**Hand-over after the customer visit**

The customer is a gadget brand that sells only through its own web shop and two marketplaces. They want a mini camera quadcopter for people of 14 and up who fly at home, and they plan on 100,000 a year. The hand transmitter is somebody else's job.

What they asked for:

- It records HD video to a microSD card, which the owner takes out without tools.
- It ships ready to fly in a tray they already use, 170 x 170 x 50 mm inside. It weighs 55 g at most.
- Parcels and owners drop things. It should survive a 1 m fall onto a hard floor, out of its tray.
- It must take the spare cell they already stock: one lithium pouch, 3.7 V, 350 mAh, 9.6 g, 38 x 20 x 7 mm, swelling to 20.5 x 7.7 mm with age. Both leads leave one end, to a white two-pole plug at 2.0 mm pitch that fits their USB charger. Owners swap it without tools.
- The box will say 6 minutes a charge, at 13 W. Owners fly two or three cells in a row.
- The radio link holds to 40 m in the open.
- It will bump into walls at up to 1 m/s. The blades must not touch the wall, and their edges must pass the sharp-edge test of EN 71-1, though the age group does not call for it.
- The flyer can tell nose from tail at 10 m.

Returns worry them most. The usual causes are broken blades, and new blades fitted in the wrong place, after which the craft flips over. The owner should be able to put both right from a bag of spares.

Cost aim: 9 US dollars ex works for the craft with its cell, without card or transmitter. They have no view on how or where it is made.

---

**Lift, blades and the tray**

I budget 47 g ready to fly, so each rotor carries 47 / 4 = 11.8 g in hover. A two-bladed propeller 55.6 mm across lifts 12 g at about 16,500 rpm for 0.6 mN m, and 20 g at 21,000 rpm for 1 mN m. Four give 80 g, 1.7 times the weight.

The 9 dollars settle the motor. Brushless motors would need four three-phase controllers; a coreless brushed motor, 7 x 20 mm, needs little more than one transistor and a diode. It is rated at 0.7 mN m and peaks at 1.5, so it drives the propeller directly. Gearing would add two gears, a shaft and bearings at each corner.

Could a bigger blade save current? With the same gaps, the 170 mm tray allows about 64 mm. Shaft power in hover is 0.0006 N m x 1,728 rad/s = 1.04 W, and the bigger disc would save some 13% of that, 0.14 W. But torque grows with diameter, to 0.69 mN m, and motor current follows it, so the winding's heat rises by a third. I stay at 55.6 mm on a 70 mm square, which leaves 14.4 mm between tips.

Like hands stand on the diagonals so that their torques cancel. For the owner with a spare in hand, a clockwise blade has one pip beneath it and so does its arm; an anticlockwise one has two. Front propellers are white and rear ones black. With two red lamps in the nose and a mast on the tail, that tells the ends apart.

The propellers are moulded in PP with edges 0.4 mm thick, which are blunt to a finger and let the mould fill. The bore is 0.95 ±0.03 mm on a 1 mm shaft, so even the widest is 0.02 mm tight. I estimate a grip of 2.2 mN m, above the motor's peak, still to be tested.

**Two shells make the whole frame**

One option is a frame with open channel arms and a clip-on canopy. Open channels twist, and the leads lie bare. I split body, arms and motor pods at one seam, 22.3 mm above the floor for most of its length, so that each arm closes into a box. Eight 1.4 x 4 mm screws from below hold the shells at the pods and arm roots, and spigots round the screws locate them.

At 100,000 a year both are injection moulded, in ABS, which takes glue and small screws. Walls are 1 mm. Vents and slots are shut-offs along the pull. Slides are left only for the lens seat and card slot below, and for the lamp openings above. Inside corners between the upper shell's walls have R0.5, so that a knock finds no notch.

Each motor stands on four steps in its leg, and four ribs overlap the can by 0.1 mm to stop it turning. The upper shell's cap holds it down through small ridges that crush, so the shells always close. Foam feet put the belly 8.7 mm above the floor.

**Stacking the belly**

The stocked cell is the biggest thing inside. Hung under the belly, it would need longer legs and take the knocks. I put it in the middle and load it from the tail. Under it lies the bought recorder module on 1 mm foam tape, with 0.2 mm between card socket and cell tray. Over it lies the flight board, 0.8 mm FR4 on four posts.

The cell's centre is 7.5 mm behind the middle of the rotors, which moves the balance 9.6 x 7.5 / 47 = 1.5 mm aft. The rear pair then carries 52%.

The bay is 20.8 mm wide and 8.1 mm high under a PET film, against a swollen cell of 20.5 x 7.7 mm. A separate door would be one more piece to lose, so a tongue of the tray's floor hooks 3 mm up behind the cell. The tongue is 1 mm thick and 15.5 mm long to the hook. Pressing it down 3 mm strains it 3 x 1 x 3 / (2 x 15.5²) = 1.9% at every swap, so the tray is PA6. A foam pad ahead of the cell keeps it on the hook.

The card stands about 1.4 mm proud of the hull, more than its socket's 1 mm stroke, so a fingertip works it. The camera head sits in a black bezel glued into the chin.

**Walls and upside-down landings**

Full rings round the blades would weigh more than arcs on the outer side. Each guard is a 134 degree arc on three spokes, moulded in PP, which bends before it cracks. The rim's outside is 13.5 mm beyond the blade tip. The guards' ends reach 43.0 mm above the floor and the mast 43.3 mm, while the propeller hubs end at 40 mm, so on a flat floor an overturned craft rests clear of its blades. The guards snap on by hand.

**Wires, and putting it together**

Motor leads leave the bottom of the can, climb a channel in the leg and run through two clips in each lower arm. They end in 2.5 A plugs that carry 1.6 A at full throttle. All four sockets are wired alike; the motors come in two hands, told by lead colour. The aerial is about 31 mm of stiff wire, a quarter wave at 2.4 GHz, free under the plastic canopy. The power leads are soldered to the top of the board, and a rib of the upper shell clamps them. Beside them run the two thin leads of a thermistor, which is glued to the side of the power socket.

Feet and bezel are stuck to the lower shell first. Then it takes recorder, camera, tray, motors, board and plugs from above. Then come the upper shell, its screws, mast cap, guards and propellers. A guard comes off only after its propeller.

**Against the brief**

Tray: met, at 152.7 x 152.7 x 43.3 mm. Mass: met at the 47 g budget; a piece-by-piece estimate gives 48 g, still under 55, to be weighed with the thicker spokes. Card without tools: met. Cell without tools: met as drawn, where about 3 N presses the latch, but the stiffer latch called for below has to be worked out for a thumb too. A new cell has 1.1 mm to spare in height, and a swollen one 0.4 mm. With the board level with the seam, a swollen one would have only 0.1 mm. I allow 0.1 mm each for the posts and the tray's ledges and 0.05 mm each for the tray's floor and the film, 0.3 mm in all, which would use that up. A squeezed pouch can catch fire, so the board's posts rise 0.3 mm past the seam, and with them the tray's rim and the upper shell's ribs and tail edge; the notch for the power leads is higher too. At worst 0.1 mm is left, to be tested with swollen cells.

Six minutes at 13 W: missed. Hover takes about 4 A, which is 14.8 W, and 0.35 Ah / 4 A is 5.3 minutes to an empty cell. No flight uses a cell to the last drop, and 6 minutes even at 13 W would take 1.3 Wh, the whole cell. With no cheap cure I ask the buyer: may the box say 4 minutes at 15 W, about three quarters of the cell, until flights are timed?

The stocked plug fits the charger, but that type is listed for 2 A and carries 4 to 6.5 A. A thermistor on the socket is there to make the board land the craft before the plug gets too hot, and its temperature must be tested. That doesn't cure the overload, which stays open: I ask the buyer whether cells and charger can change to a plug listed for 6.5 A. Outside the hull the thermistor's leads are drawn about 10 mm long and the power leads about 20 mm, so a pull on the plug at a swap would tear the thin ones first. They must be made longer than the power leads, and the board must take a broken one as hot and not fly.

Several cells in a row: to be tested, and my main worry. Each motor turns up to 3.7 - 1.04 = 2.7 W into heat inside an ABS pod, and the guard's ring covers most of the cap's slots. So each pod has four more, about 2.2 x 2.1 mm, below the ring and in the rotor wash.

Wall bumps: missed, and to be tested again with thicker spokes. At 1 m/s the craft brings 0.5 x 0.047 x 1² = 23.5 mJ. Stopping it in the 13.5 mm ahead of the blades takes 1.7 N on average, 0.9 N for each of two guards or all of it for one when a corner hits first, and a spoke reaches 30 MPa, near PP's yield, at about 0.9 N on the rim. A guard that springs ends at twice the average, 1.7 N on each of two or 3.5 N on one. Thicker spokes have to be worked out, so that one guard takes all 23.5 mJ, and add weight. A post narrower than 36 mm can also pass between two guards and reach the blades; if the buyer counts posts as walls, longer arcs must narrow that gap.

The 1 m fall: missed on the tail, else in doubt, to be tested. In a 300 g knock on the tail the cell pushes on its hook with 0.0096 x 9.81 x 300 = 28 N, and I estimate that the hook holds 11 N, so the cell may come out. The latch needs a stiffer tongue, worked out for more than 28 N, which will be harder to press and strain more than 1.9%, so its life over many swaps must be tested. HD video from the bought camera and recorder, 40 m of radio, EN 71-1 and telling nose from tail at 10 m are all to be tested. Blade spares: the pips show the place, but the tight bore may need up to about 60 N to press on, an estimate to be tried with real owners.

Cost: not costed. Brushed motors, direct drive, two shells that are also the frame, and die-cut foam and film serve it.

Open points, not yet in the model below:

- These hold up its release: guard spokes, latch, longer thermistor leads with the board's check for a broken one.
- The minutes and watts on the box, the power plug and the question of posts wait for the buyer.

design.py (build123d, millimetres) builds the pieces and their assembly, and ends with product, the parts list, where each made piece names the folder of its shop programs. Its other words: bodies: what moves as one, the first standing still; joins: how the copies of a body hold; joints: a tree, each at 0 in the pose drawn; after: joints that move first; holds_by: the pair that keeps a setting, or hand, or load; stops: copies that meet at the end of a range; cables: drawn only; order: each copy with the way it comes from, and how far; show: about six seconds of the product at work; comes_out: pulls right out; limbs: a latch, tab or flap that bends as part of its piece; yearly: how many are made in a year; spec: the ratings, loads, sizes and flows of such a product; drives: what moves each axis; balances: it walks, flies, swims or balances; tolerances: datums, sizes and fits that matter, by piece. Part 1 of 2:

FILE: design.py
"""Mini camera quadcopter. The nose points to -y, the craft's own left is +x."""

import math
from functools import cache

from build123d import *


# Rotors: side (x), end (y), hand from above (1 anticlockwise), blade angle at rest.
# Like hands stand on the diagonals, so that the torques cancel.
ROTOR_SPACING = 70
ROTORS = {"front left": (1, -1, -1, 137), "front right": (-1, -1, 1, 32), "rear right": (-1, 1, -1, 12), "rear left": (1, 1, 1, 135)}
ARM_LENGTH = ROTOR_SPACING / math.sqrt(2)
ARM_ANGLES = (45, 135, 225, 315)

# Shells
WALL, RIB, DRAFT = 1, 0.9, 1
INSIDE_R, ROOT_R = WALL / 2, WALL / 4  # in the upper shell's corners between walls, and at the roots of its bosses and ribs, so that a knock finds no notch
BELLY_Z, SEAM_Z, DECK_Z = 8.7, 22.3, 27.8
SEAM_STEP_Z, SEAM_STEP_X, SEAM_KNEE_Y, SEAM_REAR_Y, SEAM_FALL = 23.2, 16.6, -23.9, -21, 0.29
GROOVE_HEIGHT, GROOVE_DEPTH = 0.2, 0.3  # along the seam of arms, collars and lugs

# Plan of an arm at the seam, as (along, across): the side toward the waist, and the side toward nose or tail
ARM_WAIST_SIDE = [(46.5, 2.9), (42, 3.0), (36, 3.3), (30, 3.7), (24, 4.4), (18, 5.9), (13.8, 8.1), (10.6, 10.6)]
ARM_END_SIDE = [(46.5, -2.9), (42, -3.1), (36, -3.7), (30, -4.4), (26, -5.3), (21.5, -7.2), (17, -10.4), (13.5, -13.5)]
# Levels of the arms, as (height, inset from that plan)
UPPER_DECK = [(20, -0.08), (24.4, 0.08), (DECK_Z, 2.0)]
UPPER_DECK_ROOM = [(19, 0.88), (24.15, 1.07), (DECK_Z - WALL, 2.57)]
SADDLE, SADDLE_ROOM = [(25, 0.6), (25.9, 0.65), (30.5, 3.3)], [(25.5, 2), (29.6, 4.2)]
SADDLE_FRONT, SADDLE_REAR, SADDLE_TOP = 25, 20, [(5, 29.8), (27, 28)]  # its ends along the arms; (distance from the middle, height)
LOWER_DECK = [(13.2, 3.6), (15.6, 2.7), (21, 0.05), (24.5, -0.08)]
LOWER_DECK_ROOM = [(14.2, 4.4), (16.6, 3.32), (21.25, 1.04), (25.5, 0.88)]
ARM_UNDERSIDE = [(20.8, 13.4), (22.2, 15.5), (24.6, 16.3), (26, 15.8), (50, 21.5)]  # (distance from the middle, height)
ARM_BLEND = [(11.6, 12.6), (13.1, 15.2), (16.2, 16.2), (17.4, 15)]  # from the belly's side into the arms, as (x, height)
# Vents, as (along the arm, height of the edge nearer the seam, height of the other)
UPPER_VENTS = dict(rows=[(26.9 + 2.6 * k, 25.4, 27) for k in range(5)], width=1.25, slant=0.3, slope=UPPER_DECK[1:])
LOWER_VENTS = dict(rows=[(27.8 + 3.1 * k, 20.5, 17.4 + 0.6 * k) for k in range(3)], width=1.5, slant=0.6, slope=LOWER_DECK[1:3])

# Half plans of the fuselage, from nose to tail
BELLY_PLAN = [(0, -25.9), (2, -25.8), (4.5, -25.1), (6.7, -23.4), (8.5, -20.8), (9.8, -17.6), (10.5, -14), (10.9, -7), (11, 6), (11, 16.5), (10, 21.7), (6, 24), (0, 24.4)]
CHIN_PLAN = [(0, -28), (2.1, -27.9), (4.8, -27.2), (7.3, -25.2), (9.5, -22.6), (11.1, -19.4), (12, -15.5), (12.2, -7), (12.2, 6), (12.2, 17.5), (11.1, 23.1), (6.4, 25.5), (0, 26)]
SEAM_PLAN = [(0, -31.3), (2, -30.6), (5, -28.9), (8, -26.9), (10.8, -24.8), (13.2, -22.2), (14, -17.5), (13.5, -7), (13.2, 6), (13.1, 18), (11.7, 23.6), (6.6, 26.2), (0, 26.9)]
BAND_PLAN = [(0, -29.3), (1.8, -28.9), (4.5, -27.5), (7, -25.3), (9.2, -23), (11, -20.6), (11.8, -16.8), (11.6, -7), (11.3, 6), (11.1, 17), (9.4, 21.8), (5.4, 24.6), (0, 25.8)]
CHIN_Z, BAND_Z, BILGE_R = 14.4, 25.1, 2.6

# Canopy and tail: two spindles about a level axis, as (y, radius)
CANOPY_AXIS_Z = 23.6
CANOPY = [(-28.7, 0), (-26.7, 4.6), (-22.5, 8.3), (-17.5, 10.7), (-9, 11.9), (1, 11.6), (11.5, 9.8), (16, 8), (19.3, 5), (20.8, 0)]
TAIL = [(8, 0), (11, 5), (18, 6.9), (22, 6), (24.6, 3.6), (25.7, 0)]
EYE = [(6.1, 29.2), (6.9, 27.6), (8.1, 26.6), (9.1, 27.5), (9.5, 29), (8.5, 30.1), (7.7, 29.5)]  # (x, z)
EYE_BACK_Y = -17.3
MAST_Y, MAST_TOP_Z, MAST_HALF = 19.6, 39.6, (2.85, 5.1)
MAST_FLARE = [(24.8, 4.9, 6), (29.5, 3.8, 5.7), (31, 3.25, 5.4), (33.5, 2.85, 5.1)]  # its root, as (height, half width, half length)
MAST_CAP_HALF, MAST_CAP_HEIGHT, MAST_DIMPLE_Y, MAST_DIMPLE_D = (4, 8.3), 3.7, 1.2, 1
MAST_SPIGOT = 2.5

# Motor pods, as (radius, height)
COLLAR_LOW, COLLAR_WIDE, COLLAR_HIGH = (6.3, 18), (7.35, SEAM_Z), (5.9, 28.1)
CAP_BASE_R, CAP_TOP_R, CAP_TOP_Z, CAP_HOLE = 5.15, 4.95, 32.9, 5
LEG_LOW, LEG_HIGH = (4.7, 4), (5.7, 18)
SLOT_WIDTH, LEG_SLOT_Z = 1.7, 10.6
COLLAR_SLOT_WIDTH, COLLAR_SLOT_R, COLLAR_SLOT_Z = 2.4, 6.15, (24.5, 26.6)  # clear of the guard's ring; core and cavity meet at that radius
GUSSET_WIDTH, GUSSET_REACH, GUSSET_LOW_Z = 3.6, 10.4, 14.6
LUG_OFFSET, LUG_D, LUG_LOW_Z, LUG_HIGH_Z = 8.5, 4.7, 19.4, 25.3
FOOT_D, FOOT_HEIGHT = 7.5, LEG_LOW[1]
FOOT_SUNK = 1  # of the self-adhesive foam, in the end of the leg

# Thread-forming screws 1.4 x 4
SCREW_D, SCREW_LENGTH, SCREW_HEAD_D, SCREW_HEAD_HEIGHT = 1.4, 4, 2.7, 1.16
PILOT_D, CLEARANCE_D, COUNTERBORE_D, SPIGOT_D, SPIGOT_PLAY = 1.1, 1.6, 3, 2.8, 0.2
SPIGOT_Z, SCREW_SEAT_Z = 21.2, 20.2
ROOT_BOSS, ROOT_BOSS_D = (16, 17.2), 5.2

# Two clips in each lower arm pinch the motor's leads side by side, well under the seam
MOTOR_LEAD_D, CLIP_SLOT, CLIP_FLOOR_Z, CLIP_TOP_Z, CLIP_LEAD_Z = 0.6, 1.1, 20.1, SEAM_Z - 0.2, 20.6
FORK_AT = 36.5  # along the arm; the other clip stands beside the root boss

# One pip under a clockwise propeller's blades and under its arm, two under an anticlockwise one's
PIPS, PIP_D, PIP_DEPTH, PIP_PITCH, BLADE_PIP_AT, ARM_PIP_AT = {-1: 1, 1: 2}, 1.2, 0.3, 2, 6.5, 29.5

# Coreless motor 0720
MOTOR_D, MOTOR_LENGTH, SHAFT_D, SHAFT_OUT = 7, 20, 1, 5.5
LEAD_COLOURS = {-1: ("red", "blue"), 1: ("white", "black")}  # plus and minus of a clockwise and of an anticlockwise motor
MOTOR_CRUSH = 0.3  # height of the ridges under the cap's lip, which hold the can down and give way so that the shells always close
MOTOR_Z = CAP_TOP_Z - WALL - MOTOR_CRUSH - MOTOR_LENGTH
CAN_WALL, CAN_LOW, STEM_D, STEM_LOW, BUSH_D, BUSH_LENGTH = 0.35, 0.8, 2.4, 5.4, 1.8, 1.5
MAGNET_D, WINDING_D, FLANGE_D, FLANGE_LOW, COMMUTATOR_D, CAP_FLOOR = 5.1, 6.05, 5.4, 4, 1.5, 1.2
MOTOR_GRIP, MOTOR_GRIP_LENGTH, MOTOR_STEP_R = 0.1, 5.4, 2.7  # of each crush rib in the leg

# Propeller: rows of (radius, chord, blade angle, thickness)
HUB_D, HUB_LOW_Z, BLADE_Z, HUB_TOP_Z = 4.4, 33.1, 35.9, 40
BLADE = [(1, 2.8, 29, 1.05), (4, 4.5, 27, 1.0), (8, 6.5, 23, 0.95), (13, 7.7, 18, 0.9), (18, 7.9, 15, 0.85), (22.5, 7, 13, 0.8), (25.5, 5.5, 12, 0.75), (27, 3.8, 11, 0.72), (27.8, 1.8, 11, 0.7)]
BLADE_EDGE = 0.4  # a blunt edge, so that the mould fills
HUB_BORE, HUB_BORE_TOLERANCE = 0.95, 0.03  # plus or minus, off a ground core pin; the widest bore still grips the ground 1 mm shaft

# Guard
GUARD_R, GUARD_Z, GUARD_HALF_ARC, RIM_HALF, KNOB_D = 40.5, 41.3, 67, (0.85, 1.25), 3.5
SPOKE_D, SPOKE_Z, SPOKE_BEND_AT, SPOKE_ANGLES = 1.5, 29.7, 23.5, (-57, 0, 57)
SPOKE_ROOT_D, SPOKE_ROOT_LENGTH = 2.4, 2.5
RING_D, RING_TOP_Z, TAB_AT, TAB_D = 12.3, 31.3, 7.6, 3
TAB_PIN_D = 1.2
BARB_DEPTH, BARB_WIDTH = 0.3, 1.3  # two barbs in the ring, which catch under the cap's lip
RING_RELIEF = BARB_DEPTH  # of the bore, square to the barbs, so that the ring springs oval as they pass the lip

# Camera
LENS_AT, CHIN_LEAN, BEZEL_D, APERTURE_D = (0, -27.8, CHIN_Z), 17, 9, 2.1
BEZEL_SPIGOT_D, BEZEL_LENGTH, BARREL_D, BARREL_SEAT, GLUE_GAP = 7.3, 3.9, 5, 2.2, 0.2
CAMERA_BODY, BARREL_LENGTH = (6.2, 6.2, 2.2), 2.2
VIDEO_CHIP, VIDEO_CHIP_Y, FLEX_SOCKET, FLEX_SOCKET_Y = (5, 5, 0.9), 9.8, (7, 2.6, 1), -14.3
RECORDER, RECORDER_Y, TAPE = (17, 28.5, 0.8), -1.5, (12, 22, 1)
CARD_SOCKET, CARD_SOCKET_X = (12.4, 13, 1.6), -2.3
CARD, CARD_X, CARD_Z = (15, 11, 1), -4.4, 1.1  # microSD, latched in the recorder
RECORDER_AT = Vector(-1.4, 2.5, BELLY_Z + WALL + TAPE[2])  # the card stands proud of the hull by more than its socket's 1 mm stroke
RECORDER_FRONT_Y, RECORDER_TOP_Z = RECORDER_AT.Y + RECORDER_Y - RECORDER[1] / 2, RECORDER_AT.Z + RECORDER[2]
RECORDER_RIBS_Y = (-7.5, 12)

# Cell 702035 with its taped head: 20.5 wide and 7.7 thick at the most, when swollen
CELL, CELL_FRONT_Y, CELL_Z, BAY_PLAY = (20, 38, 7), -11.5, 14.3, 0.4
CELL_END_Y = CELL_FRONT_Y + CELL[1]
PAD, PAD_SQUEEZE, FOAM_CORNER = (19, 6.5, 3), 1, 1.5  # soft PU foam ahead of the cell, which presses it on the latch with about 3 N
INSULATOR, INSULATOR_Y = (20, 33, 0.2), 3.3  # self-adhesive film under the board, the roof of the bay

# Cell tray, and the mouth in the tail
TRAY_FLOOR, TRAY_SIDE, TRAY_CORNER_R, TRAY_PLAY = 1, 0.7, 0.9, 0.15
BAY_RISE = 0.3  # of board, tray rim and the upper shell's tail past the seam: the sum of the tolerances, so that nothing squeezes a swollen cell
TRAY_Z, TRAY_TOP_Z, TRAY_HALF = CELL_Z - TRAY_FLOOR, SEAM_Z + BAY_RISE - TRAY_PLAY, CELL[0] / 2 + BAY_PLAY
TRAY_END_Y, TRAY_END_SLANT, TRAY_LIP_Y, TRAY_DRAFT = 18.2, 0.9, 22.2, 0.6
BULKHEAD_Y = CELL_FRONT_Y + PAD_SQUEEZE - PAD[2]
TRAY_STOP_X, TRAY_STOP_Z, TRAY_LEDGE_Y = 8.3, 18.5, 17.3
LATCH_ROOT_Y, LATCH_WIDTH, LATCH_GAP, LATCH_HOOK, LATCH_RAMP, LATCH_SWING = 11, 12, 1, 3, 30, 12  # 3 N press it down; it holds the cell against 11 N or more
LATCH_TIP_Y = CELL_END_Y + TRAY_FLOOR + LATCH_HOOK / math.tan(math.radians(LATCH_RAMP))
MOUTH_Y, MOUTH_HALF, SILL_Z = 21.6, 13, CELL_Z - 0.2  # the sides are cut back so far for finger and thumb
LATCH_STOP_Z = 10.35  # the floor of the notch that the latch is pressed into
ROOF_RIB_X = 8.6

# Flight board
BOARD_Z, BOARD_THICKNESS = SEAM_Z + BAY_RISE, 0.8
BOARD_TOP_Z = BOARD_Z + BOARD_THICKNESS
BOARD_EAR = [(13.6, 4.8), (15, 7.4), (15, 10.2), (13.6, 11.6)]
BOARD_PLAN = [(8.8, -22.3), (8.8, -20), (13.6, -16.4), *[(x, -y) for x, y in BOARD_EAR[::-1]], *BOARD_EAR, (13.6, 17), (10.6, 20)]
BOARD_POST, BOARD_POST_D, BOARD_POST_CORE = (13, 8.5), 3.3, 5.3
BOARD_SCREWS = [(side * BOARD_POST[0], -side * BOARD_POST[1]) for side in (1, -1)]
MOTOR_SOCKET, CAMERA_SOCKET_Y = (10.1, 13.2), -18.9
LED_AT, LED_PITCH, LED_HOLE = (6, -18.8), 2.54, 0.9
POWER_PADS, POWER_PAD = [(-2.4, 16.6), (-5.6, 16.6)], (2.2, 3)  # on top, so that no wire end points at the cell
POWER_LEAD_D, LEAD_CLAMP_X, LEAD_CLAMP_Y, LEAD_PINCH = 1.6, (-7, -2.15), 19.3, 0.3
AERIAL_AT, AERIAL_HOLE_D = (12.3, 4), 0.6
EZ_PITCH, EZ_DEPTH, EZ_HEIGHT, EZ_MOUTH, EZ_MATED_HEIGHT = 1.2, 4.5, 1.4, 2.52, 1.55  # Molex Pico-EZmate, mated from above
EZ_PLUG_END = EZ_MOUTH - 0.45
LEAD_NOTCH_X, LEAD_NOTCH_WIDTH, LEAD_NOTCH_Z = -4.3, 6.8, 24.3

# Power plug pair, Molex 51005 and 51006
POWER_LATCH_AT, POWER_LATCH = 6.3, (0.9, 4.4, 1.6)
POWER_PLUG_AT, POWER_PLUG_TURN = (-1.6, 41.5, 25), 18
POWER_SOCKET_SIZE, POWER_PLUG_SIZE, POWER_PLUG_OUT, POWER_PITCH = (11, 8, 3.6), (9.5, 6, 2.6), 4.8, 2
THERMISTOR, THERMISTOR_AT = (2.4, 1.6, 1), -4.5  # on the socket's side toward the tail, so far from its mouth

LENS = Pos(LENS_AT) * Rot(X=90)  # +z looks ahead, +y is up
BEZEL_FACE = Plane(Rot(X=CHIN_LEAN))
PODS = [Rot(Z=angle) * Pos(ARM_LENGTH, 0) for angle in ARM_ANGLES]  # +x points outward
ROOT_BOSSES = [Pos(sx * ROOT_BOSS[0], sy * ROOT_BOSS[1]) for sx in (1, -1) for sy in (1, -1)]
SHELL_SCREWS = [pod * Pos(LUG_OFFSET, 0) for pod in PODS] + ROOT_BOSSES
SLOPE = math.tan(math.radians(DRAFT))
BOSS_CLIP = (sum(ROOT_BOSS) / math.sqrt(2), (ROOT_BOSS[0] - ROOT_BOSS[1]) / math.sqrt(2) + ROOT_BOSS_D / 2 - (CLIP_LEAD_Z - 14) * SLOPE + CLIP_SLOT / 2)  # along and across the arm
RECORDER_PLACE = Pos(RECORDER_AT)
UP, DOWN = (Align.CENTER, Align.CENTER, Align.MIN), (Align.CENTER, Align.CENTER, Align.MAX)


# ---------------------------------------------------------------- shared shapes

def turned(*profile):
    """A solid of revolution about z through (radius, height) corners."""
    with BuildPart() as part:
        with BuildSketch(Plane.XZ):
            Polygon(*profile, align=None)
        revolve(axis=Axis.Z)
    return part.part


def peg(d, z, to, draft=DRAFT):
    """A round peg, d across at z, that narrows by the draft toward the height `to`."""
    return turned((0, z), (d / 2, z), (d / 2 - abs(to - z) * math.tan(math.radians(draft)), to), (0, to))


def drafted_block(x0, x1, y0, y1, z, to, draft=DRAFT):
    """A block that has these sizes at z and narrows by the draft toward the height `to`."""
    less = 2 * abs(to - z) * math.tan(math.radians(draft))
    with BuildPart() as part:
        for height, shrink in ((z, 0), (to, less)):
            with BuildSketch(Plane.XY.offset(height)), Locations(((x0 + x1) / 2, (y0 + y1) / 2)):
                Rectangle(abs(x1 - x0) - shrink, abs(y1 - y0) - shrink)
        loft(ruled=True)
    return part.part


def inset(points, by):
    """The points of a curve, moved to its left by so much. The ends of a half plan stay on its axis."""
    around = [(-points[1][0], points[1][1]) if points[0][0] == 0 else points[0], *points, (-points[-2][0], points[-2][1]) if points[-1][0] == 0 else points[-1]]
    moved = []
    for before, here, after in zip(around, around[1:], around[2:]):
        way = (Vector(here) - Vector(before)) / max(math.dist(here, before), 1e-9) + (Vector(after) - Vector(here)) / max(math.dist(after, here), 1e-9)
        moved.append((here[0] - by * way.Y / way.length, here[1] + by * way.X / way.length))
    return moved


def spacing(points):
    return [sum(math.dist(a, b) for a, b in zip(points[:k], points[1:])) for k in range(len(points))]


def arm_side(rows, by):
    """One flank from pod to pod, in the frame of the first arm, inset by so much."""
    side = math.copysign(1, rows[0][1])
    whole = rows + [(side * t, side * s) for s, t in rows[-2::-1]]
    limits = [min(by, abs(t) - 0.3) for _, t in rows + rows[-2::-1]]
    return [inset(whole, side * limit)[k] for k, limit in enumerate(limits)], spacing(whole)


def star(levels):
    """The four arms and the waist between them, lofted through the levels."""
    sections = []
    for z, by in levels:
        flanks = []
        for rows, turn in ((ARM_END_SIDE, 135), (ARM_WAIST_SIDE, 135), (ARM_END_SIDE, 315), (ARM_WAIST_SIDE, 315)):
            points, steps = arm_side(rows, by)
            points = [Vector(s, t, z).rotate(Axis.Z, turn) for s, t in points]
            flanks.append(Edge.make_spline(points[::-1] if rows is ARM_END_SIDE else points, parameters=steps))
        tips = [Edge.make_line(a @ 1, b @ 0) for a, b in zip(flanks, flanks[1:] + flanks[:1])]
        sections.append(Wire([edge for pair in zip(flanks, tips) for edge in pair]))
    return Solid.make_loft(sections, ruled=True)


def seam_height(y):
    return SEAM_Z if y > SEAM_REAR_Y else min(SEAM_STEP_Z, SEAM_STEP_Z + (y - SEAM_KNEE_Y) * SEAM_FALL)


def fuselage(*sections):
    """A smooth solid through half plans, each with one height or with a height for every point."""
    both = lambda half: half + [(-p[0], *p[1:]) for p in half[-2:0:-1]]
    steps = spacing(both(SEAM_PLAN) + SEAM_PLAN[:1])
    wires = []
    for plan, z in sections:
        heights = z if isinstance(z, list) else [z] * len(plan)
        wires.append(Wire([Edge.make_spline(both([(*p, h) for p, h in zip(plan, heights)]), periodic=True, parameters=steps)]))
    return Solid.make_loft(wires)


def between(a, b, share):
    return [(p[0] + (q[0] - p[0]) * share, p[1] + (q[1] - p[1]) * share) for p, q in zip(a, b)]


SEAM_HEIGHTS = [seam_height(y) for _, y in SEAM_PLAN]


@cache
def below_seam():
    """All that lies under the seam, which steps up at the front arms and falls to the point of the nose."""
    rise, low = SEAM_STEP_Z - SEAM_Z, 20
    level_y, low_y = SEAM_KNEE_Y - rise / SEAM_FALL, SEAM_KNEE_Y - (SEAM_STEP_Z - low) / SEAM_FALL
    with BuildPart() as part:
        with Locations((0, 0, SEAM_Z)):
            Box(140, 140, 50, align=DOWN)
        for z, half, y0, y1 in ((SEAM_Z, SEAM_STEP_X + rise, level_y, SEAM_REAR_Y + rise), (SEAM_STEP_Z, SEAM_STEP_X, SEAM_KNEE_Y, SEAM_REAR_Y)):
            with BuildSketch(Plane.XY.offset(z)), Locations((0, (y0 + y1) / 2)):
                Rectangle(2 * half, y1 - y0)
        loft(ruled=True)
        for z, half, y0, y1 in ((SEAM_Z, SEAM_STEP_X + rise, low_y - 5, level_y), (low, SEAM_STEP_X - 2, low_y - 2, low_y)):
            with BuildSketch(Plane.XY.offset(z)), Locations((0, (y0 + y1) / 2)):
                Rectangle(2 * half, y1 - y0)
        loft(ruled=True, mode=Mode.SUBTRACT)
    return part.part


def vents(rows, width, slant, slope, core):
    """Steel for the slanted vents in both flanks of all arms. The cavity's steel forms the edge nearer the seam, the core's the other."""
    (z0, by0), (z1, by1) = slope
    tools = []
    for plan in (ARM_WAIST_SIDE, ARM_END_SIDE):
        points, steps = arm_side(plan, 0)
        flank, side = Edge.make_spline(points, parameters=steps), math.copysign(1, plan[0][1])
        for s, near, far in rows:
            at = min(flank.positions([k / 400 for k in range(200)]), key=lambda p: abs(p.X - s))
            along, up = -flank.tangent_at(at), math.copysign(1, far - near)
            inward = along.rotate(Axis.Z, -90 * side)
            meet = by0 + (by1 - by0) * (far - z0) / (z1 - z0)
            if core:
                layers = [(far, width / 2 - 0.07, meet - 0.15, meet + 1.2), (near - up * 1.5, width / 2 - 0.02, meet - 0.2, meet + 1.25)]
            else:
                layers = [(near, width / 2, -0.3, meet), (near + up * 5, width / 2 + 0.1, -0.4, meet + 0.28)]
            corner = lambda u, v, z: at + along * (u + slant * (v - 1)) + inward * v + Vector(0, 0, z)
            tool = Solid.make_loft([Wire.make_polygon([corner(-half, v0, z), corner(half, v0, z), corner(half, v1, z), corner(-half, v1, z)]) for z, half, v0, v1 in layers], ruled=True)
            pair = [tool.rotate(Axis.Z, angle) for angle in ARM_ANGLES[1::2]]
            tools += pair + [one.mirror(Plane.YZ) for one in pair]
    return tools


def collar(wall, upper):
    """The barrel round a motor, or the room in it; it runs on past the seam."""
    (r, z), (wide, _) = COLLAR_HIGH if upper else COLLAR_LOW, COLLAR_WIDE
    up = 1 if upper else -1
    r, z, wide, past = r - wall * 0.7, z - up * wall, wide - wall, SEAM_Z - up * (1.5 + wall)
    with BuildPart() as part:
        with BuildSketch(Plane.XZ):
            with BuildLine():
                Polyline((r, z), (0, z), (0, past), (wide + 0.05, past), (wide, SEAM_Z + up * 0.4))
                TangentArc((wide, SEAM_Z + up * 0.4), (r, z), tangent=(-0.05, up))
            make_face()
        revolve(axis=Axis.Z)
    return part.part


def lug(z):
    """The screw lug on the outside of a collar, from past the seam to its face at z."""
    past = SEAM_Z - math.copysign(1.4, z - SEAM_Z)
    with BuildPart() as part:
        for height in (past, z):
            with BuildSketch(Plane.XY.offset(height)), Locations((LUG_OFFSET - 1.5, 0)):
                SlotCenterToCenter(3, LUG_D - 2 * (abs(height - past) - 1.4) * SLOPE)
        loft(ruled=True)
        fillet(part.edges().group_by(Axis.Z)[-1 if z > SEAM_Z else 0], 0.6 if z > SEAM_Z else 0.3)
    return part.part


def oval_peg(half, z, to, draft=DRAFT):
    """An upright oval that has these half sizes at z and narrows by the draft toward the height `to`."""
    less = abs(to - z) * math.tan(math.radians(draft))
    return Solid.make_loft([Wire.make_ellipse(half[1] - by, half[0] - by, Plane((0, 0, height), x_dir=(0, 1, 0), z_dir=(0, 0, 1))) for height, by in ((z, 0), (to, less))], ruled=True)


# ---------------------------------------------------------------- upper shell

def spindle(rows, wall):
    profile = inset([(r, y) for y, r in rows], wall)
    with BuildPart() as part:
        with BuildSketch(Plane.XY):
            with BuildLine():
                Spline(*profile, tangents=[(1, 0), (-1, 0)])
                Line(profile[-1], profile[0])
            make_face()
        revolve(axis=Axis.Y, revolution_arc=-180)
        with Locations((0, 0, 0.7 - wall / 2)):
            Box(40, 80, 20, align=DOWN, mode=Mode.SUBTRACT)
    return part.part.moved(Pos(Z=CANOPY_AXIS_Z))


def band(wall):
    """The raised band round nose and tail, on which the canopy stands."""
    low, top = inset(SEAM_PLAN, wall), inset(BAND_PLAN, wall * 0.6)
    shoulder = [z + (BAND_Z - wall - z) * 0.6 for z in SEAM_HEIGHTS]
    return fuselage((inset(low, -0.3), 19.5 - wall), (low, [z - wall / 3 for z in SEAM_HEIGHTS]), (between(low, top, 0.35), shoulder), (top, BAND_Z - wall))


def saddle(levels, wall):
    """The raised shoulders between canopy and arms."""
    front, rear = (SADDLE_FRONT - wall) * math.sqrt(2), (SADDLE_REAR - wall) * math.sqrt(2)
    top = [(r, z - wall) for r, z in SADDLE_TOP]
    with BuildPart() as roof:
        add(turned((0, SEAM_Z), (0, top[0][1]), *top, (top[-1][0], SEAM_Z)).rotate(Axis.Z, 90))
        if not wall:  # the root of the crease round the canopy is rounded; the round runs out just under the canopy's skin
            add(spindle(CANOPY, 0.01))
            fillet(roof.edges(Select.NEW).sort_by(SortBy.LENGTH)[-1], INSIDE_R)
    with BuildPart() as part:
        add(star(levels))
        with BuildSketch(Plane.XY.offset(SEAM_Z)):
            Polygon((0, -front), ((front + rear) / 2, (rear - front) / 2), (0, rear), (-(front + rear) / 2, (rear - front) / 2), align=None)
        extrude(amount=10, mode=Mode.INTERSECT)
        add(roof.part, mode=Mode.INTERSECT)
    return part.part


def mast(wall):
    grow = (MAST_TOP_Z + wall - 23.9) * SLOPE - wall
    return oval_peg((MAST_HALF[0] + grow, MAST_HALF[1] + grow), 24.6 - wall * 0.7, MAST_TOP_Z + wall).moved(Pos(Y=MAST_Y))


def mast_flare():
    """The blend from the mast into the tail."""
    return Solid.make_loft([Wire.make_ellipse(long, wide, Plane((0, MAST_Y, z), x_dir=(0, 1, 0), z_dir=(0, 0, 1))) for z, wide, long in MAST_FLARE], ruled=True)


def seam_groove():
    """The core's step that sets the rim back along arms, collars and lugs."""
    low, inner = SEAM_Z - 0.5, UPPER_DECK[1][1] + GROOVE_DEPTH
    with BuildPart() as part:
        with BuildSketch(Plane.XY.offset(low)):
            Rectangle(110, 110)
            with Locations((0, SEAM_REAR_Y - 8), (0, MOUTH_Y + 8)):
                Rectangle(2 * SEAM_STEP_X + 3, 20, mode=Mode.SUBTRACT)
            with Locations(*PODS):
                Circle(COLLAR_WIDE[0] - GROOVE_DEPTH, mode=Mode.SUBTRACT)
                with Locations((LUG_OFFSET - 1.5, 0)):
                    SlotCenterToCenter(3, LUG_D - 2 * GROOVE_DEPTH, mode=Mode.SUBTRACT)
        extrude(amount=SEAM_Z + GROOVE_HEIGHT - low)
        add(star([(low - 1, inner - 0.1), (low + 2, inner - 0.1)]), mode=Mode.SUBTRACT)
    return part.part


@cache
def eyes():
    """The two fingers of the slide that opens the eyes."""
    mid = sum((Vector(p) for p in EYE), Vector()) / len(EYE)
    outline = lambda y, size: Wire([Edge.make_spline([(mid.X + (x - mid.X) * size, y, mid.Y + (z - mid.Y) * size) for x, z in EYE], periodic=True)])
    eye = Solid.make_loft([outline(EYE_BACK_Y, 0.95), outline(-62, 1.6)], ruled=True)
    return [eye, eye.mirror(Plane.YZ)]


@cache
def upper_outside():
    with BuildPart() as pod:
        add(turned((0, COLLAR_HIGH[1] - 1), (CAP_BASE_R + 0.04, COLLAR_HIGH[1] - 1), (CAP_TOP_R, CAP_TOP_Z), (0, CAP_TOP_Z)))
        fillet(pod.edges().group_by(Axis.Z)[-1], 0.4)
        add([collar(0, True), lug(LUG_HIGH_Z)])
        with PolarLocations(0, 4, start_angle=45):  # the cavity's half of the slots under the guard's ring
            add(drafted_block(COLLAR_SLOT_R - 0.07, 9, -COLLAR_SLOT_WIDTH / 2, COLLAR_SLOT_WIDTH / 2, 30, COLLAR_SLOT_Z[0], 0.6), mode=Mode.SUBTRACT)
    with BuildPart() as part:
        add(star(UPPER_DECK))
        flanks = [edge for edge in part.edges() if edge.length > 20]
        fillet([edge for edge in flanks if edge.center().Z > UPPER_DECK[0][0] + 1], 0.8)
        add(saddle(SADDLE, 0))
        add(band(0))
        add(spindle(CANOPY, 0))
        add(spindle(TAIL, 0))
        add(mast(0))
        add(mast_flare())
        with Locations(*PODS):
            add(pod.part)
        add(vents(**UPPER_VENTS, core=False), mode=Mode.SUBTRACT)
        with Locations(*[place * Pos(-TAB_AT, 0) for place in PODS]):  # for the guard's pin
            add(peg(TAB_PIN_D + 0.35, DECK_Z + 0.2, DECK_Z - 2, 4), mode=Mode.SUBTRACT)
    return part.part


@cache
def upper_room():
    """The hollow of the upper shell, with the slots and the notch that its core opens, less ribs and bosses."""
    lip_z = CAP_TOP_Z - WALL
    with BuildPart() as pod:
        add(collar(WALL, True))
        fillet(pod.edges().group_by(Axis.Z)[-1], INSIDE_R)
        add(turned((0, 26), (CAP_BASE_R - WALL + 0.05, 26), (CAP_TOP_R - WALL, lip_z), (0, lip_z)))
        fillet(pod.edges().group_by(Axis.Z)[-1], INSIDE_R)
        add(peg(CAP_HOLE + 0.05, lip_z - 0.5, CAP_TOP_Z + 1))
        with PolarLocations(0, 4):
            add(drafted_block(3, CAP_BASE_R + 0.15, -SLOT_WIDTH / 2 - 0.05, SLOT_WIDTH / 2 + 0.05, 25, lip_z, 0.6))
        with PolarLocations(0, 4, start_angle=45):  # the core's half of the slots under the guard's ring
            add(drafted_block(4.5, COLLAR_SLOT_R + 0.07, 0.07 - COLLAR_SLOT_WIDTH / 2, COLLAR_SLOT_WIDTH / 2 - 0.07, SEAM_Z - 1, COLLAR_SLOT_Z[1], 0.6))
        with PolarLocations(0, 4, start_angle=45):  # ribs that centre the motor
            add(drafted_block(MOTOR_D / 2 + 0.02, CAP_BASE_R, -RIB / 2 - 0.05, RIB / 2 + 0.05, lip_z + 0.1, lip_z - 3.5, 0.7), mode=Mode.SUBTRACT)
            add(drafted_block(CAP_HOLE / 2 + 0.05, CAP_TOP_R - WALL, -RIB / 2, RIB / 2, lip_z + 0.1, lip_z - MOTOR_CRUSH - 0.03, 38), mode=Mode.SUBTRACT)
    with BuildPart() as shoulders:
        add(saddle(SADDLE_ROOM, WALL))
        roof = [edge for edge in shoulders.edges() if edge.bounding_box().min.Z > DECK_Z - WALL]
        fillet([edge for edge in roof if edge.geom_type not in (GeomType.LINE, GeomType.CIRCLE)], INSIDE_R)
    with BuildPart() as nose_and_tail:
        add(band(WALL))
        fillet(nose_and_tail.faces().sort_by(Axis.Z)[-1].edges(), INSIDE_R)
    with BuildPart() as part:
        add(star(UPPER_DECK_ROOM))
        flanks = [edge for edge in part.edges() if edge.length > 20]
        fillet([edge for edge in flanks if edge.center().Z > SEAM_Z], INSIDE_R)
        add(shoulders.part)
        with Locations(*ROOT_BOSSES):
            add(peg(SPIGOT_D + 0.4, DECK_Z, SEAM_Z - 4), mode=Mode.SUBTRACT)
        on_boss = lambda edge: any(math.hypot(*tuple(edge @ 0.5 - boss.position)[:2]) < SPIGOT_D / 2 + 0.25 for boss in ROOT_BOSSES)
        fillet([edge for edge in part.edges() if on_boss(edge) and edge.bounding_box().min.Z > SEAM_Z], ROOT_R)
        add(nose_and_tail.part)
        add(spindle(CANOPY, WALL))
        add(spindle(TAIL, WALL))
        add(mast(WALL))
        with Locations(*PODS):
            add(pod.part)
        add(vents(**UPPER_VENTS, core=True))
        add(seam_groove())
        add(drafted_block(LEAD_NOTCH_X - LEAD_NOTCH_WIDTH / 2, LEAD_NOTCH_X + LEAD_NOTCH_WIDTH / 2, 21, 29, 20, LEAD_NOTCH_Z))
        pinch_z = BOARD_TOP_Z + POWER_LEAD_D - LEAD_PINCH  # a rib clamps the power lead on the board's edge
        add(drafted_block(*LEAD_CLAMP_X, LEAD_CLAMP_Y - RIB / 2 - 0.06, LEAD_CLAMP_Y + RIB / 2 + 0.06, 30, pinch_z, 0.6), mode=Mode.SUBTRACT)
        fillet([edge for edge in part.edges() if edge.length > 5 and LEAD_CLAMP_X[0] < edge.center().X < LEAD_CLAMP_X[1] and abs(edge.center().Y - LEAD_CLAMP_Y) < RIB and edge.center().Z > BAND_Z], ROOT_R)
        for x in (ROOF_RIB_X, -ROOF_RIB_X):  # ribs that lead the cell in under the board
            add(drafted_block(x - RIB / 2 - 0.03, x + RIB / 2 + 0.03, BOARD_PLAN[-1][1] + 0.3, 25.2, BAND_Z, SEAM_Z - 4, 0.6), mode=Mode.SUBTRACT)
        add(drafted_block(-TRAY_HALF - 0.2, TRAY_HALF + 0.2, BOARD_PLAN[-1][1] + 0.1, 31, 20, SEAM_Z + BAY_RISE))  # ribs and tail edge keep clear of a swollen cell
        with Locations(*SHELL_SCREWS):
            add(pilot())
        with Locations(*ROOT_BOSSES):
            add(peg(PILOT_D - 0.1, SCREW_SEAT_Z + SCREW_LENGTH, DECK_Z - WALL + 0.1))
    return part.part


def pilot():
    top = SCREW_SEAT_Z + SCREW_LENGTH + 0.5
    return turned((0, SPIGOT_Z - 1), (PILOT_D / 2 + 0.03, SPIGOT_Z - 1), (PILOT_D / 2 - 0.02, top), (0, top))


def spigot():
    """The end of a screw boss, which enters the lower shell."""
    r = SPIGOT_D / 2
    return turned((0, SPIGOT_Z), (r - 0.2, SPIGOT_Z), (r - 0.02, SPIGOT_Z + 0.3), (r, SEAM_Z + 0.5), (0, SEAM_Z + 0.5)) - pilot()


@cache
def make_upper_shell():
    with BuildPart() as part:
        add(upper_outside())
        add(upper_room(), mode=Mode.SUBTRACT)
        add(eyes(), mode=Mode.SUBTRACT)
        add(below_seam(), mode=Mode.SUBTRACT)
        with Locations(*SHELL_SCREWS):
            add(spigot())
    return part.part


# ---------------------------------------------------------------- lower shell

def hull(wall):
    """Belly and chin; they run on past the seam."""
    plans = [inset(plan, wall * 1.06) for plan in (BELLY_PLAN, CHIN_PLAN, SEAM_PLAN)]
    with BuildPart() as part:
        add(fuselage((between(plans[0], plans[1], wall / (CHIN_Z - BELLY_Z)), BELLY_Z + wall), (plans[1], CHIN_Z), (plans[2], SEAM_HEIGHTS), (between(plans[1], plans[2], 1.4), 25 + wall)))
        fillet(part.faces().sort_by(Axis.Z)[0].edges(), BILGE_R - wall)
    return part.part


def lower_arms(levels, wall):
    with BuildPart() as part:
        add(star(levels))
        line = [(r, z + wall) for r, z in ARM_UNDERSIDE]
        with BuildSketch(Plane.XZ):
            with BuildLine():
                ThreePointArc(*line[:3])
                Polyline(*line[2:], (line[-1][0], 5), (line[0][0], 5), line[0])
            make_face()
        revolve(axis=Axis.Z, mode=Mode.SUBTRACT)
        line = [(x - wall * 0.7, z + wall * 0.9) for x, z in ARM_BLEND]
        with BuildSketch(Plane.XZ):
            with BuildLine():
                ThreePointArc(*line[:3])
                Polyline(*line[2:], (line[-1][0] + 2, line[0][1]), line[0])
            make_face()
            mirror(about=Plane.YZ)
        extrude(amount=30, both=True, mode=Mode.SUBTRACT)
    return part.part


def leg_radius(z):
    return LEG_LOW[0] + (LEG_HIGH[0] - LEG_LOW[0]) * (z - LEG_LOW[1]) / (LEG_HIGH[1] - LEG_LOW[1])


def gusset(wall):
    """The web between leg and arm, which is the channel for the motor's leads."""
    foot, top = leg_radius(GUSSET_LOW_Z), 20.2 + wall * 2
    rise = (19 - GUSSET_LOW_Z) / (GUSSET_REACH - foot)
    with BuildPart() as part:
        for z in (GUSSET_LOW_Z - 0.6 + wall * 1.4, top):
            reach = foot + (z - GUSSET_LOW_Z - wall * 1.35) / rise
            with BuildSketch(Plane.XY.offset(z)), Locations((-(reach + 3) / 2, 0)):
                Rectangle(reach - 3, GUSSET_WIDTH - 2 * wall + (z - GUSSET_LOW_Z) * 0.04 + 0.1)
        loft(ruled=True)
    return part.part


def bezel_outline(depth, more):
    """The bezel's round, leaning face, set back along the lens's axis."""
    return Pos(Z=-depth) * Wire.make_circle(BEZEL_D / 2 + more, BEZEL_FACE)


@cache
def lens_slide():
    """The slide that forms the bezel's seat and bore."""
    seat = Solid.make_loft([bezel_outline(WALL, GLUE_GAP / 2), bezel_outline(-36, 0.8)], ruled=True)
    return LENS * (seat + Solid.make_cylinder(BEZEL_SPIGOT_D / 2, 7, Plane((0, 0, -5))))


@cache
def card_slide():
    """The slide that opens the card's slot."""
    return Plane((-9, RECORDER_AT.Y, RECORDER_AT.Z + CARD_Z + CARD[2] / 2), x_dir=(0, 1, 0), z_dir=(1, 0, 0)) * drafted_block(-CARD[1] / 2 - 1, CARD[1] / 2 + 1, -1.45, 1.45, -55, 0, 0.6)


@cache
def lower_outside():
    with BuildPart() as pod:
        add(turned((0, LEG_LOW[1]), LEG_LOW, (leg_radius(19), 19), (0, 19)))
        fillet(pod.edges().group_by(Axis.Z)[0], 0.6)
        add(peg(FOOT_D + 0.15, FOOT_HEIGHT - 0.5, FOOT_HEIGHT + FOOT_SUNK), mode=Mode.SUBTRACT)
        add([collar(0, False), lug(LUG_LOW_Z)])
        add(gusset(0))
    with BuildPart() as part:
        add(lower_arms(LOWER_DECK, 0))
        add(hull(0))
        with Locations(*PODS):
            add(pod.part)
        add(vents(**LOWER_VENTS, core=False), mode=Mode.SUBTRACT)
        with Locations(*SHELL_SCREWS):
            add(peg(COUNTERBORE_D + 0.2, SCREW_SEAT_Z - 5.7, SCREW_SEAT_Z), mode=Mode.SUBTRACT)
        (s0, z0), (s1, z1) = ARM_UNDERSIDE[-2:]
        pips = [(sx, sy, ARM_PIP_AT + k * PIP_PITCH) for sx, sy, hand, _ in ROTORS.values() for k in range(PIPS[hand])]
        with Locations(*[on_arm(sx, sy, s, 0, z0 + (z1 - z0) * (s - s0) / (s1 - s0)) for sx, sy, s in pips]):
            add(peg(PIP_D + 0.2, -0.4, PIP_DEPTH, 15), mode=Mode.SUBTRACT)
    return part.part


def on_arm(sx, sy, s, t, z):
    """The point s along the arm on that side and end, and t across it toward the waist."""
    return Vector(sx * (s + t) / math.sqrt(2), sy * (s - t) / math.sqrt(2), z)


def lead_clips():
    """A fork across each arm, and a jaw that faces its root boss; their slots open upward with a lead-in."""
    half, flare = CLIP_SLOT / 2, 0.35
    jaw = lambda t, side, reach: [(t + side * half, CLIP_FLOOR_Z), (t + side * (half + 0.02), CLIP_TOP_Z - 0.6), (t + side * (half + flare), CLIP_TOP_Z), (t + side * reach, CLIP_TOP_Z), (t + side * reach, 17)]
    clips = []
    for s, outline in ((FORK_AT, jaw(0, 1, 3.1) + jaw(0, -1, 3.1)[::-1]), (BOSS_CLIP[0], jaw(BOSS_CLIP[1], 1, 1.7) + [(BOSS_CLIP[1] + half - 0.04, 17)])):
        for sx, sy, _, _ in ROTORS.values():
            faces = [[on_arm(sx, sy, s + side * (WALL / 2 + (CLIP_TOP_Z - z) * SLOPE), t, z) for t, z in outline] for side in (1, -1)]
            clips.append(Solid.make_loft([Wire.make_polygon(face) for face in faces], ruled=True))
    return clips


@cache
def lower_room():  # bay, ribs and posts
    """The hollow of the lower shell, with the slots and the bay's mouth that its core opens, less ribs and posts."""
    floor, grip = FOOT_HEIGHT + FOOT_SUNK + WALL, MOTOR_D / 2 - MOTOR_GRIP
    with BuildPart() as rib:  # its pointed edge crushes on the can, so that the leg is spared
        for z, tip, half in ((MOTOR_Z - 1, grip - 0.03, RIB / 2 + 0.09), (MOTOR_Z + MOTOR_GRIP_LENGTH, grip + 0.04, RIB / 2 + 0.02), (18.4, grip + 0.4, RIB / 2)):
            with BuildSketch(Plane.XY.offset(z)):
                Polygon((tip, 0), (tip + 0.4, -half), (5.4, -half), (5.4, half), (tip + 0.4, half), align=None)
        loft(ruled=True)
        add(drafted_block(MOTOR_STEP_R, 5.6, -RIB / 2 - 0.2, RIB / 2 + 0.2, floor - 0.5, MOTOR_Z, 0.6))
    with BuildPart() as pod:
        add(collar(WALL, False))
        add(turned((0, floor), (leg_radius(floor) - WALL, floor), (leg_radius(20) - WALL, 20), (0, 20)))
        with PolarLocations(0, 4):
            add(drafted_block(3, LEG_HIGH[0] + 0.12, -SLOT_WIDTH / 2 - 0.08, SLOT_WIDTH / 2 + 0.08, 21, LEG_SLOT_Z, 0.6))
        add(gusset(WALL))
        with PolarLocations(0, 4, start_angle=45):  # ribs that grip the motor, and steps that it stands on
            add(rib.part, mode=Mode.SUBTRACT)
    with BuildPart() as part:
        add(lower_arms(LOWER_DECK_ROOM, WALL))
        add(hull(WALL))
        with Locations(*PODS):
            add(pod.part)
        add(vents(**LOWER_VENTS, core=True))
        add(drafted_block(-MOUTH_HALF, MOUTH_HALF, MOUTH_Y - 0.2, 31, 26, SILL_Z))
        add(drafted_block(-LATCH_WIDTH / 2 - 0.6, LATCH_WIDTH / 2 + 0.6, 22, 30, SILL_Z + 1, LATCH_STOP_Z))
        front, ribs = BULKHEAD_Y - WALL - TRAY_PLAY, lead_clips()
        for side in (1, -1):
            x = RECORDER_AT.X + side * (RECORDER[0] / 2 + 0.1)  # ribs beside the recorder, and ledges for the tray's rear end
            ribs += [drafted_block(x, side * 12, y - RIB / 2 - 0.03, y + RIB / 2 + 0.03, BELLY_Z, RECORDER_TOP_Z + 0.5, 0.6) for y in RECORDER_RIBS_Y]
            ribs.append(drafted_block(side * (LATCH_WIDTH / 2 + LATCH_GAP), side * 12, TRAY_LEDGE_Y - RIB / 2 - 0.05, TRAY_LEDGE_Y + RIB / 2 + 0.05, BELLY_Z, TRAY_Z, 0.6))
            with BuildPart(mode=Mode.PRIVATE) as stop:  # a buttress that stops the recorder, carries the tray and backs its bulkhead
                with BuildSketch(Plane.YZ.offset(side * TRAY_STOP_X)):
                    Polygon((front - 5, BELLY_Z), (RECORDER_FRONT_Y - 0.05, BELLY_Z), (RECORDER_FRONT_Y - 0.12, TRAY_Z), (front + 0.05, TRAY_Z), (front - 0.02, TRAY_STOP_Z - 0.6), (front - 0.4, TRAY_STOP_Z), (front - 1.4, TRAY_STOP_Z), align=None)
                extrude(amount=RIB, both=True)
                add(drafted_block(side * TRAY_STOP_X - RIB / 2 - 0.1, side * TRAY_STOP_X + RIB / 2 + 0.1, front - 6, front + 3, BELLY_Z - 1, TRAY_STOP_Z + 1, 0.6), mode=Mode.INTERSECT)
            ribs.append(stop.part)
        y = RECORDER_FRONT_Y + RECORDER[1] + 0.1  # the recorder's rear stop
        ribs.append(drafted_block(-3, 3, y, y + RIB + 0.05, BELLY_Z, RECORDER_TOP_Z, 0.6))
        add(ribs, mode=Mode.SUBTRACT)
        y = LENS_AT[1] + BARREL_SEAT + BARREL_LENGTH + CAMERA_BODY[2]  # a ledge that keeps the camera head level
        add(drafted_block(-3, 3, y - RIB - 0.05, y, BELLY_Z, LENS_AT[2] - CAMERA_BODY[1] / 2 - 0.1, 0.6), mode=Mode.SUBTRACT)
        with GridLocations(2 * BOARD_POST[0], 2 * BOARD_POST[1], 2, 2):  # all four posts are cored against sinking; two take screws
            add(peg(BOARD_POST_D, CHIN_Z - 1, BOARD_Z + 1, 0.6), mode=Mode.SUBTRACT)
            add(peg(PILOT_D + 0.06, BOARD_Z + 1.5, BOARD_Z - BOARD_POST_CORE, 0.6))
        with Locations(*ROOT_BOSSES):
            add(peg(ROOT_BOSS_D, 14, CLIP_TOP_Z), mode=Mode.SUBTRACT)
        with Locations(LENS * BEZEL_FACE.location):  # the pad behind the bezel
            add(drafted_block(-6, 6, -9, 5.6, 1, -2 * WALL - 0.3, 20), mode=Mode.SUBTRACT)
        with Locations(*SHELL_SCREWS):
            pocket = (SPIGOT_D + SPIGOT_PLAY) / 2
            add(turned((0, SCREW_SEAT_Z - 0.5), (CLEARANCE_D / 2, SCREW_SEAT_Z - 0.5), (CLEARANCE_D / 2, SPIGOT_Z), (pocket, SPIGOT_Z), (pocket + 0.05, SEAM_Z + 2), (0, SEAM_Z + 2)))
    return part.part


@cache
def make_lower_shell():
    with BuildPart() as kept:  # all under the seam, and the ends of the board's posts, which rise past it
        add(below_seam())
        with GridLocations(2 * BOARD_POST[0], 2 * BOARD_POST[1], 2, 2):
            add(peg(BOARD_POST_D + 0.2, SEAM_Z - 1, BOARD_Z))
    with BuildPart() as part:
        add(lower_outside())
        add(lower_room(), mode=Mode.SUBTRACT)
        add([lens_slide(), card_slide()], mode=Mode.SUBTRACT)
        add(kept.part, mode=Mode.INTERSECT)
    return part.part


# ---------------------------------------------------------------- small mouldings

def make_mast_cap():
    wide, long = MAST_CAP_HALF
    with BuildPart() as part:
        with BuildSketch(Plane.XY.offset(MAST_CAP_HEIGHT - wide)):
            Ellipse(wide, long)
            split(bisect_by=Plane.YZ)
        revolve(axis=Axis((0, 0, MAST_CAP_HEIGHT - wide), (0, 1, 0)))
        Box(20, 20, 10, align=DOWN, mode=Mode.SUBTRACT)
        bore = [half - WALL - GLUE_GAP / 2 for half in MAST_HALF]
        add(oval_peg(bore, 0.3, 0.4 - MAST_SPIGOT, 0.2))
        add(oval_peg([half - 0.01 for half in bore], 0.4 - MAST_SPIGOT, -MAST_SPIGOT, 25))
        add(oval_peg([half - WALL for half in bore], -MAST_SPIGOT - 0.5, MAST_CAP_HEIGHT - 1.3), mode=Mode.SUBTRACT)
        with Locations((0, MAST_DIMPLE_Y, MAST_CAP_HEIGHT)):
            add(peg(MAST_DIMPLE_D + 0.1, 0.2, -0.4, 15), mode=Mode.SUBTRACT)
    return part.part


def trough(half, front, end, z, corner):
    """The tray's section from the height z to its rim: half wide at the bottom, where its long edges are rounded."""
    lean = (TRAY_TOP_Z - z) * math.tan(math.radians(TRAY_DRAFT))
    with BuildPart() as part:
        add(drafted_block(-half - lean, half + lean, front - lean, end + lean, TRAY_TOP_Z, z, TRAY_DRAFT))
        fillet(part.edges().group_by(Axis.Z)[0].filter_by(Axis.Y), corner)
    return part.part

@cache
def make_cell_tray():
    """A smooth channel with a bulkhead, at the craft's coordinates. A tongue of its floor latches behind the cell, and is pressed down to let it go."""
    hook_z, land_y = CELL_Z + LATCH_HOOK, CELL_END_Y + TRAY_FLOOR
    with BuildPart() as part:
        add(trough(TRAY_HALF + TRAY_SIDE, BULKHEAD_Y - WALL, TRAY_END_Y, TRAY_Z, TRAY_CORNER_R + TRAY_FLOOR))
        y = BOARD_POST[1] - BOARD_POST_D / 2 - TRAY_PLAY / 2  # an ear ahead of each rear post keeps the tray from sliding back
        add(drafted_block(-BOARD_POST[0] - 0.3, BOARD_POST[0] + 0.3, y - RIB, y, TRAY_TOP_Z, TRAY_TOP_Z - 2.5, 3))
        add(trough(TRAY_HALF, BULKHEAD_Y, TRAY_LIP_Y, CELL_Z, TRAY_CORNER_R), mode=Mode.SUBTRACT)
        for z, back, more in ((CELL_Z, 0, 0), (TRAY_TOP_Z, TRAY_END_SLANT, 0.2)):  # the ends of the sides slant, and have a lead-in
            end = TRAY_END_Y - back
            side = [(TRAY_HALF - 1.1 + more, end - 4.5), (TRAY_HALF + 0.25 + more, end), (TRAY_HALF + 2, end), (TRAY_HALF + 2, end + 3)]
            with BuildSketch(Plane.XY.offset(z)):
                Polygon(*side, *[(-x, y) for x, y in side[::-1]], align=None)
        loft(ruled=True, mode=Mode.SUBTRACT)
        with BuildSketch(Plane.YZ):  # the floor runs on toward the sill as a ramp
            Polygon((TRAY_END_Y - 0.5, TRAY_Z), (TRAY_LIP_Y, TRAY_Z), (TRAY_LIP_Y, TRAY_Z + 0.5), (TRAY_LIP_Y - 1.5, CELL_Z), (TRAY_END_Y - 0.5, CELL_Z), align=None)
        extrude(amount=TRAY_HALF - TRAY_CORNER_R - 0.3, both=True)
        with Locations((0, LATCH_ROOT_Y, TRAY_Z - 1)):
            Box(LATCH_WIDTH + 2 * LATCH_GAP, 20, 3, align=(Align.CENTER, Align.MIN, Align.MIN), mode=Mode.SUBTRACT)
        with BuildSketch(Plane.YZ):  # the latch: a square face toward the cell, and a ramp for its nose and for the thumb
            Polygon((LATCH_ROOT_Y, TRAY_Z), (land_y, TRAY_Z), (land_y + 0.05, hook_z - WALL), (LATCH_TIP_Y - 0.2, TRAY_Z), (LATCH_TIP_Y, TRAY_Z), (LATCH_TIP_Y, CELL_Z),
                    (land_y, hook_z), (CELL_END_Y + 0.02, hook_z), (CELL_END_Y, CELL_Z), (LATCH_ROOT_Y, CELL_Z), align=None)
        extrude(amount=LATCH_WIDTH / 2, both=True)
    return part.part


def blade_section(radius, chord, angle, thickness, hand):
    """A flat-bottomed aerofoil whose raised leading edge points the way the rotor turns."""
    plane = Plane((radius, 0, 0), x_dir=(0, hand * math.cos(math.radians(angle)), math.sin(math.radians(angle))), z_dir=(hand, 0, 0))
    nose, tail, low = chord / 2, -chord / 2, -BLADE_EDGE / 2
    back = Edge.make_spline([(nose, -low), (0.3 * chord, low + thickness * 0.93), (0, low + thickness), (-0.3 * chord, low + thickness * 0.82), (tail, -low)], parameters=[0, 0.2, 0.5, 0.8, 1])
    corners = [(tail, -low), (tail, low), (nose, low), (nose, -low)]
    return plane * Wire([back, *(Edge.make_line(a, b) for a, b in zip(corners, corners[1:]))])


def propeller(hand):
    """Two blades on a domed hub; z = 0 is the plane of the blades."""
    r, low, top, shaft_end = HUB_D / 2, HUB_LOW_Z - BLADE_Z, HUB_TOP_Z - BLADE_Z, MOTOR_Z + MOTOR_LENGTH + SHAFT_OUT - BLADE_Z
    with BuildPart() as part:
        with BuildSketch(Plane.YZ):
            with BuildLine():
                Polyline((0, top), (0, low), (r - 0.03, low), (r, -1.3), (r, top - r))
                RadiusArc((r, top - r), (0, top), -r)
            make_face()
        revolve(axis=Axis.Z)
        with PolarLocations(0, 2):
            add(Solid.make_loft([blade_section(*row, hand) for row in BLADE]))
        with Locations(*[(side * (BLADE_PIP_AT + k * PIP_PITCH), 0) for side in (1, -1) for k in range(PIPS[hand])]):
            add(peg(PIP_D + 0.1, 0.2, -BLADE_EDGE / 2 - PIP_DEPTH, 15))
        add(turned((0, low - 0.1), (HUB_BORE / 2 + 0.4, low - 0.1), (HUB_BORE / 2, low + 0.3), (HUB_BORE / 2, shaft_end), (0, shaft_end)), mode=Mode.SUBTRACT)
    return part.part


@cache
def make_propeller_cw():
    return propeller(-1)


@cache
def make_propeller_ccw():
    return propeller(1)


def spoke_bend():
    """Radius and angle of the arc by which a spoke rises to the rim."""
    run, rise = GUARD_R - SPOKE_BEND_AT, GUARD_Z - SPOKE_Z
    return (run**2 + rise**2) / (2 * rise), 2 * math.degrees(math.atan(rise / run))


@cache
def make_guard():
    """About the motor's axis, +x outward, at the craft's heights."""
    bend_r, bend_angle = spoke_bend()
    with BuildPart() as spoke:
        with BuildSketch(Plane((SPOKE_BEND_AT, 0, SPOKE_Z), x_dir=(0, 0, 1), z_dir=(1, 0, 0))) as section:
            Circle(SPOKE_D / 2)
        extrude(amount=RING_D / 2 - 0.6 - SPOKE_BEND_AT)
        revolve(section.sketch, Axis((SPOKE_BEND_AT, 0, SPOKE_Z + bend_r), (0, -1, 0)), bend_angle)
        with Locations(Plane((RING_D / 2 - 0.4, 0, SPOKE_Z), x_dir=(0, 0, 1), z_dir=(1, 0, 0))):  # the blend into the ring
            Cone(SPOKE_ROOT_D / 2, SPOKE_D / 2 - 0.05, SPOKE_ROOT_LENGTH, align=UP)
    with BuildPart() as tab:
        with BuildSketch(Plane.XY.offset(COLLAR_HIGH[1] + 0.1)), Locations((1 - TAB_AT, 0)):
            SlotCenterToCenter(2, TAB_D)
        extrude(amount=2.2)
        fillet(tab.edges().group_by(Axis.Z)[-1], 0.6)
    with BuildPart() as part:
        with BuildSketch(Plane.XZ.rotated((0, 0, -GUARD_HALF_ARC))), Locations((GUARD_R, GUARD_Z)):
            Ellipse(*RIM_HALF)
        revolve(axis=Axis.Z, revolution_arc=2 * GUARD_HALF_ARC)
        with Locations(*[Rot(Z=side * GUARD_HALF_ARC) * Pos(GUARD_R, 0, GUARD_Z) * Rot(Z=side * 90) for side in (1, -1)]):
            Sphere(KNOB_D / 2)
        with Locations(*[Rot(Z=angle) for angle in SPOKE_ANGLES]):
            add(spoke.part)
        low, r = COLLAR_HIGH[1], RING_D / 2
        add(turned((0, low), (r - 0.05, low), (r, SPOKE_Z - 1), (r, SPOKE_Z + 1), (r - 0.2, RING_TOP_Z), (0, RING_TOP_Z)))
        add(tab.part)
        with Locations((-TAB_AT, 0)):  # the pin that clocks the guard
            add(turned((0, low + 0.5), (TAB_PIN_D / 2, low + 0.5), (TAB_PIN_D / 2, DECK_Z - 0.7), (TAB_PIN_D / 2 - 0.2, DECK_Z - 1), (0, DECK_Z - 1)))
        bore = lambda z: CAP_BASE_R - 0.02 + (CAP_TOP_R - CAP_BASE_R) * (z - low) / (CAP_TOP_Z - low)
        add(turned((0, low - 0.1), (bore(low) + 0.3, low - 0.1), (bore(low + 0.3), low + 0.3), (bore(RING_TOP_Z + 1), RING_TOP_Z + 1), (0, RING_TOP_Z + 1)), mode=Mode.SUBTRACT)
        taper = math.degrees(math.atan(bore(low) - bore(low + 1)))
        add(oval_peg((bore(low - 1) + RING_RELIEF, bore(low - 1) - RING_RELIEF), low - 1, RING_TOP_Z + 0.5, taper), mode=Mode.SUBTRACT)
        lip_z = CAP_TOP_Z - WALL
        root, tip = bore(lip_z) + 0.02, bore(lip_z) - BARB_DEPTH
        with BuildSketch(Plane.YZ):  # the barbs lie in the cap's slots: a gentle ramp to go on, 30 degrees to come off
            Polygon((root + 0.3, low + 1), (tip, RING_TOP_Z), (root, lip_z - 0.03), (r - 0.5, lip_z - 0.03), (r - 0.35, RING_TOP_Z - 0.3), align=None)
            mirror(about=Plane.YZ)
        extrude(amount=BARB_WIDTH / 2, both=True)
    return part.part


def make_foot():
    with BuildPart() as part:
        with BuildSketch():
            Circle(FOOT_D / 2)
        extrude(amount=FOOT_HEIGHT + FOOT_SUNK)
    return part.part


def make_lens_bezel():
    """A dished flange that leans with the chin, on a spigot along the lens's axis; z = 0 is the middle of its face."""
    r, spigot_r, bore = BEZEL_D / 2, (BEZEL_SPIGOT_D - GLUE_GAP) / 2, (BARREL_D + GLUE_GAP) / 2
    with BuildPart() as part:
        add(turned((0, 2), (spigot_r, 2), (spigot_r, 0.3 - BEZEL_LENGTH), (spigot_r - 0.1, -BEZEL_LENGTH), (0, -BEZEL_LENGTH)))
        add(Solid.make_loft([bezel_outline(WALL, 0), bezel_outline(-4, -0.1)], ruled=True))
        with Locations(BEZEL_FACE):
            add(turned((0, -0.45), (r - 1.8, -0.35), (r - 1.2, 0), (r + 3, 0), (r + 3, 8), (0, 8)), mode=Mode.SUBTRACT)
        add(turned((0, -BEZEL_LENGTH), (bore + 0.1, -BEZEL_LENGTH), (bore, 0.3 - BEZEL_LENGTH), (bore, -BARREL_SEAT), (APERTURE_D / 2, -BARREL_SEAT), (APERTURE_D / 2, 1), (0, 1)), mode=Mode.SUBTRACT)
    return part.part


def die_cut(size):
    with BuildPart() as part:
        with BuildSketch():
            RectangleRounded(size[0], size[1], FOAM_CORNER)
        extrude(amount=size[2])
    return part.part


def make_cell_pad():
    return die_cut(PAD)


def make_board_insulator():
    return die_cut(INSULATOR)


def make_recorder_tape():
    return die_cut(TAPE)
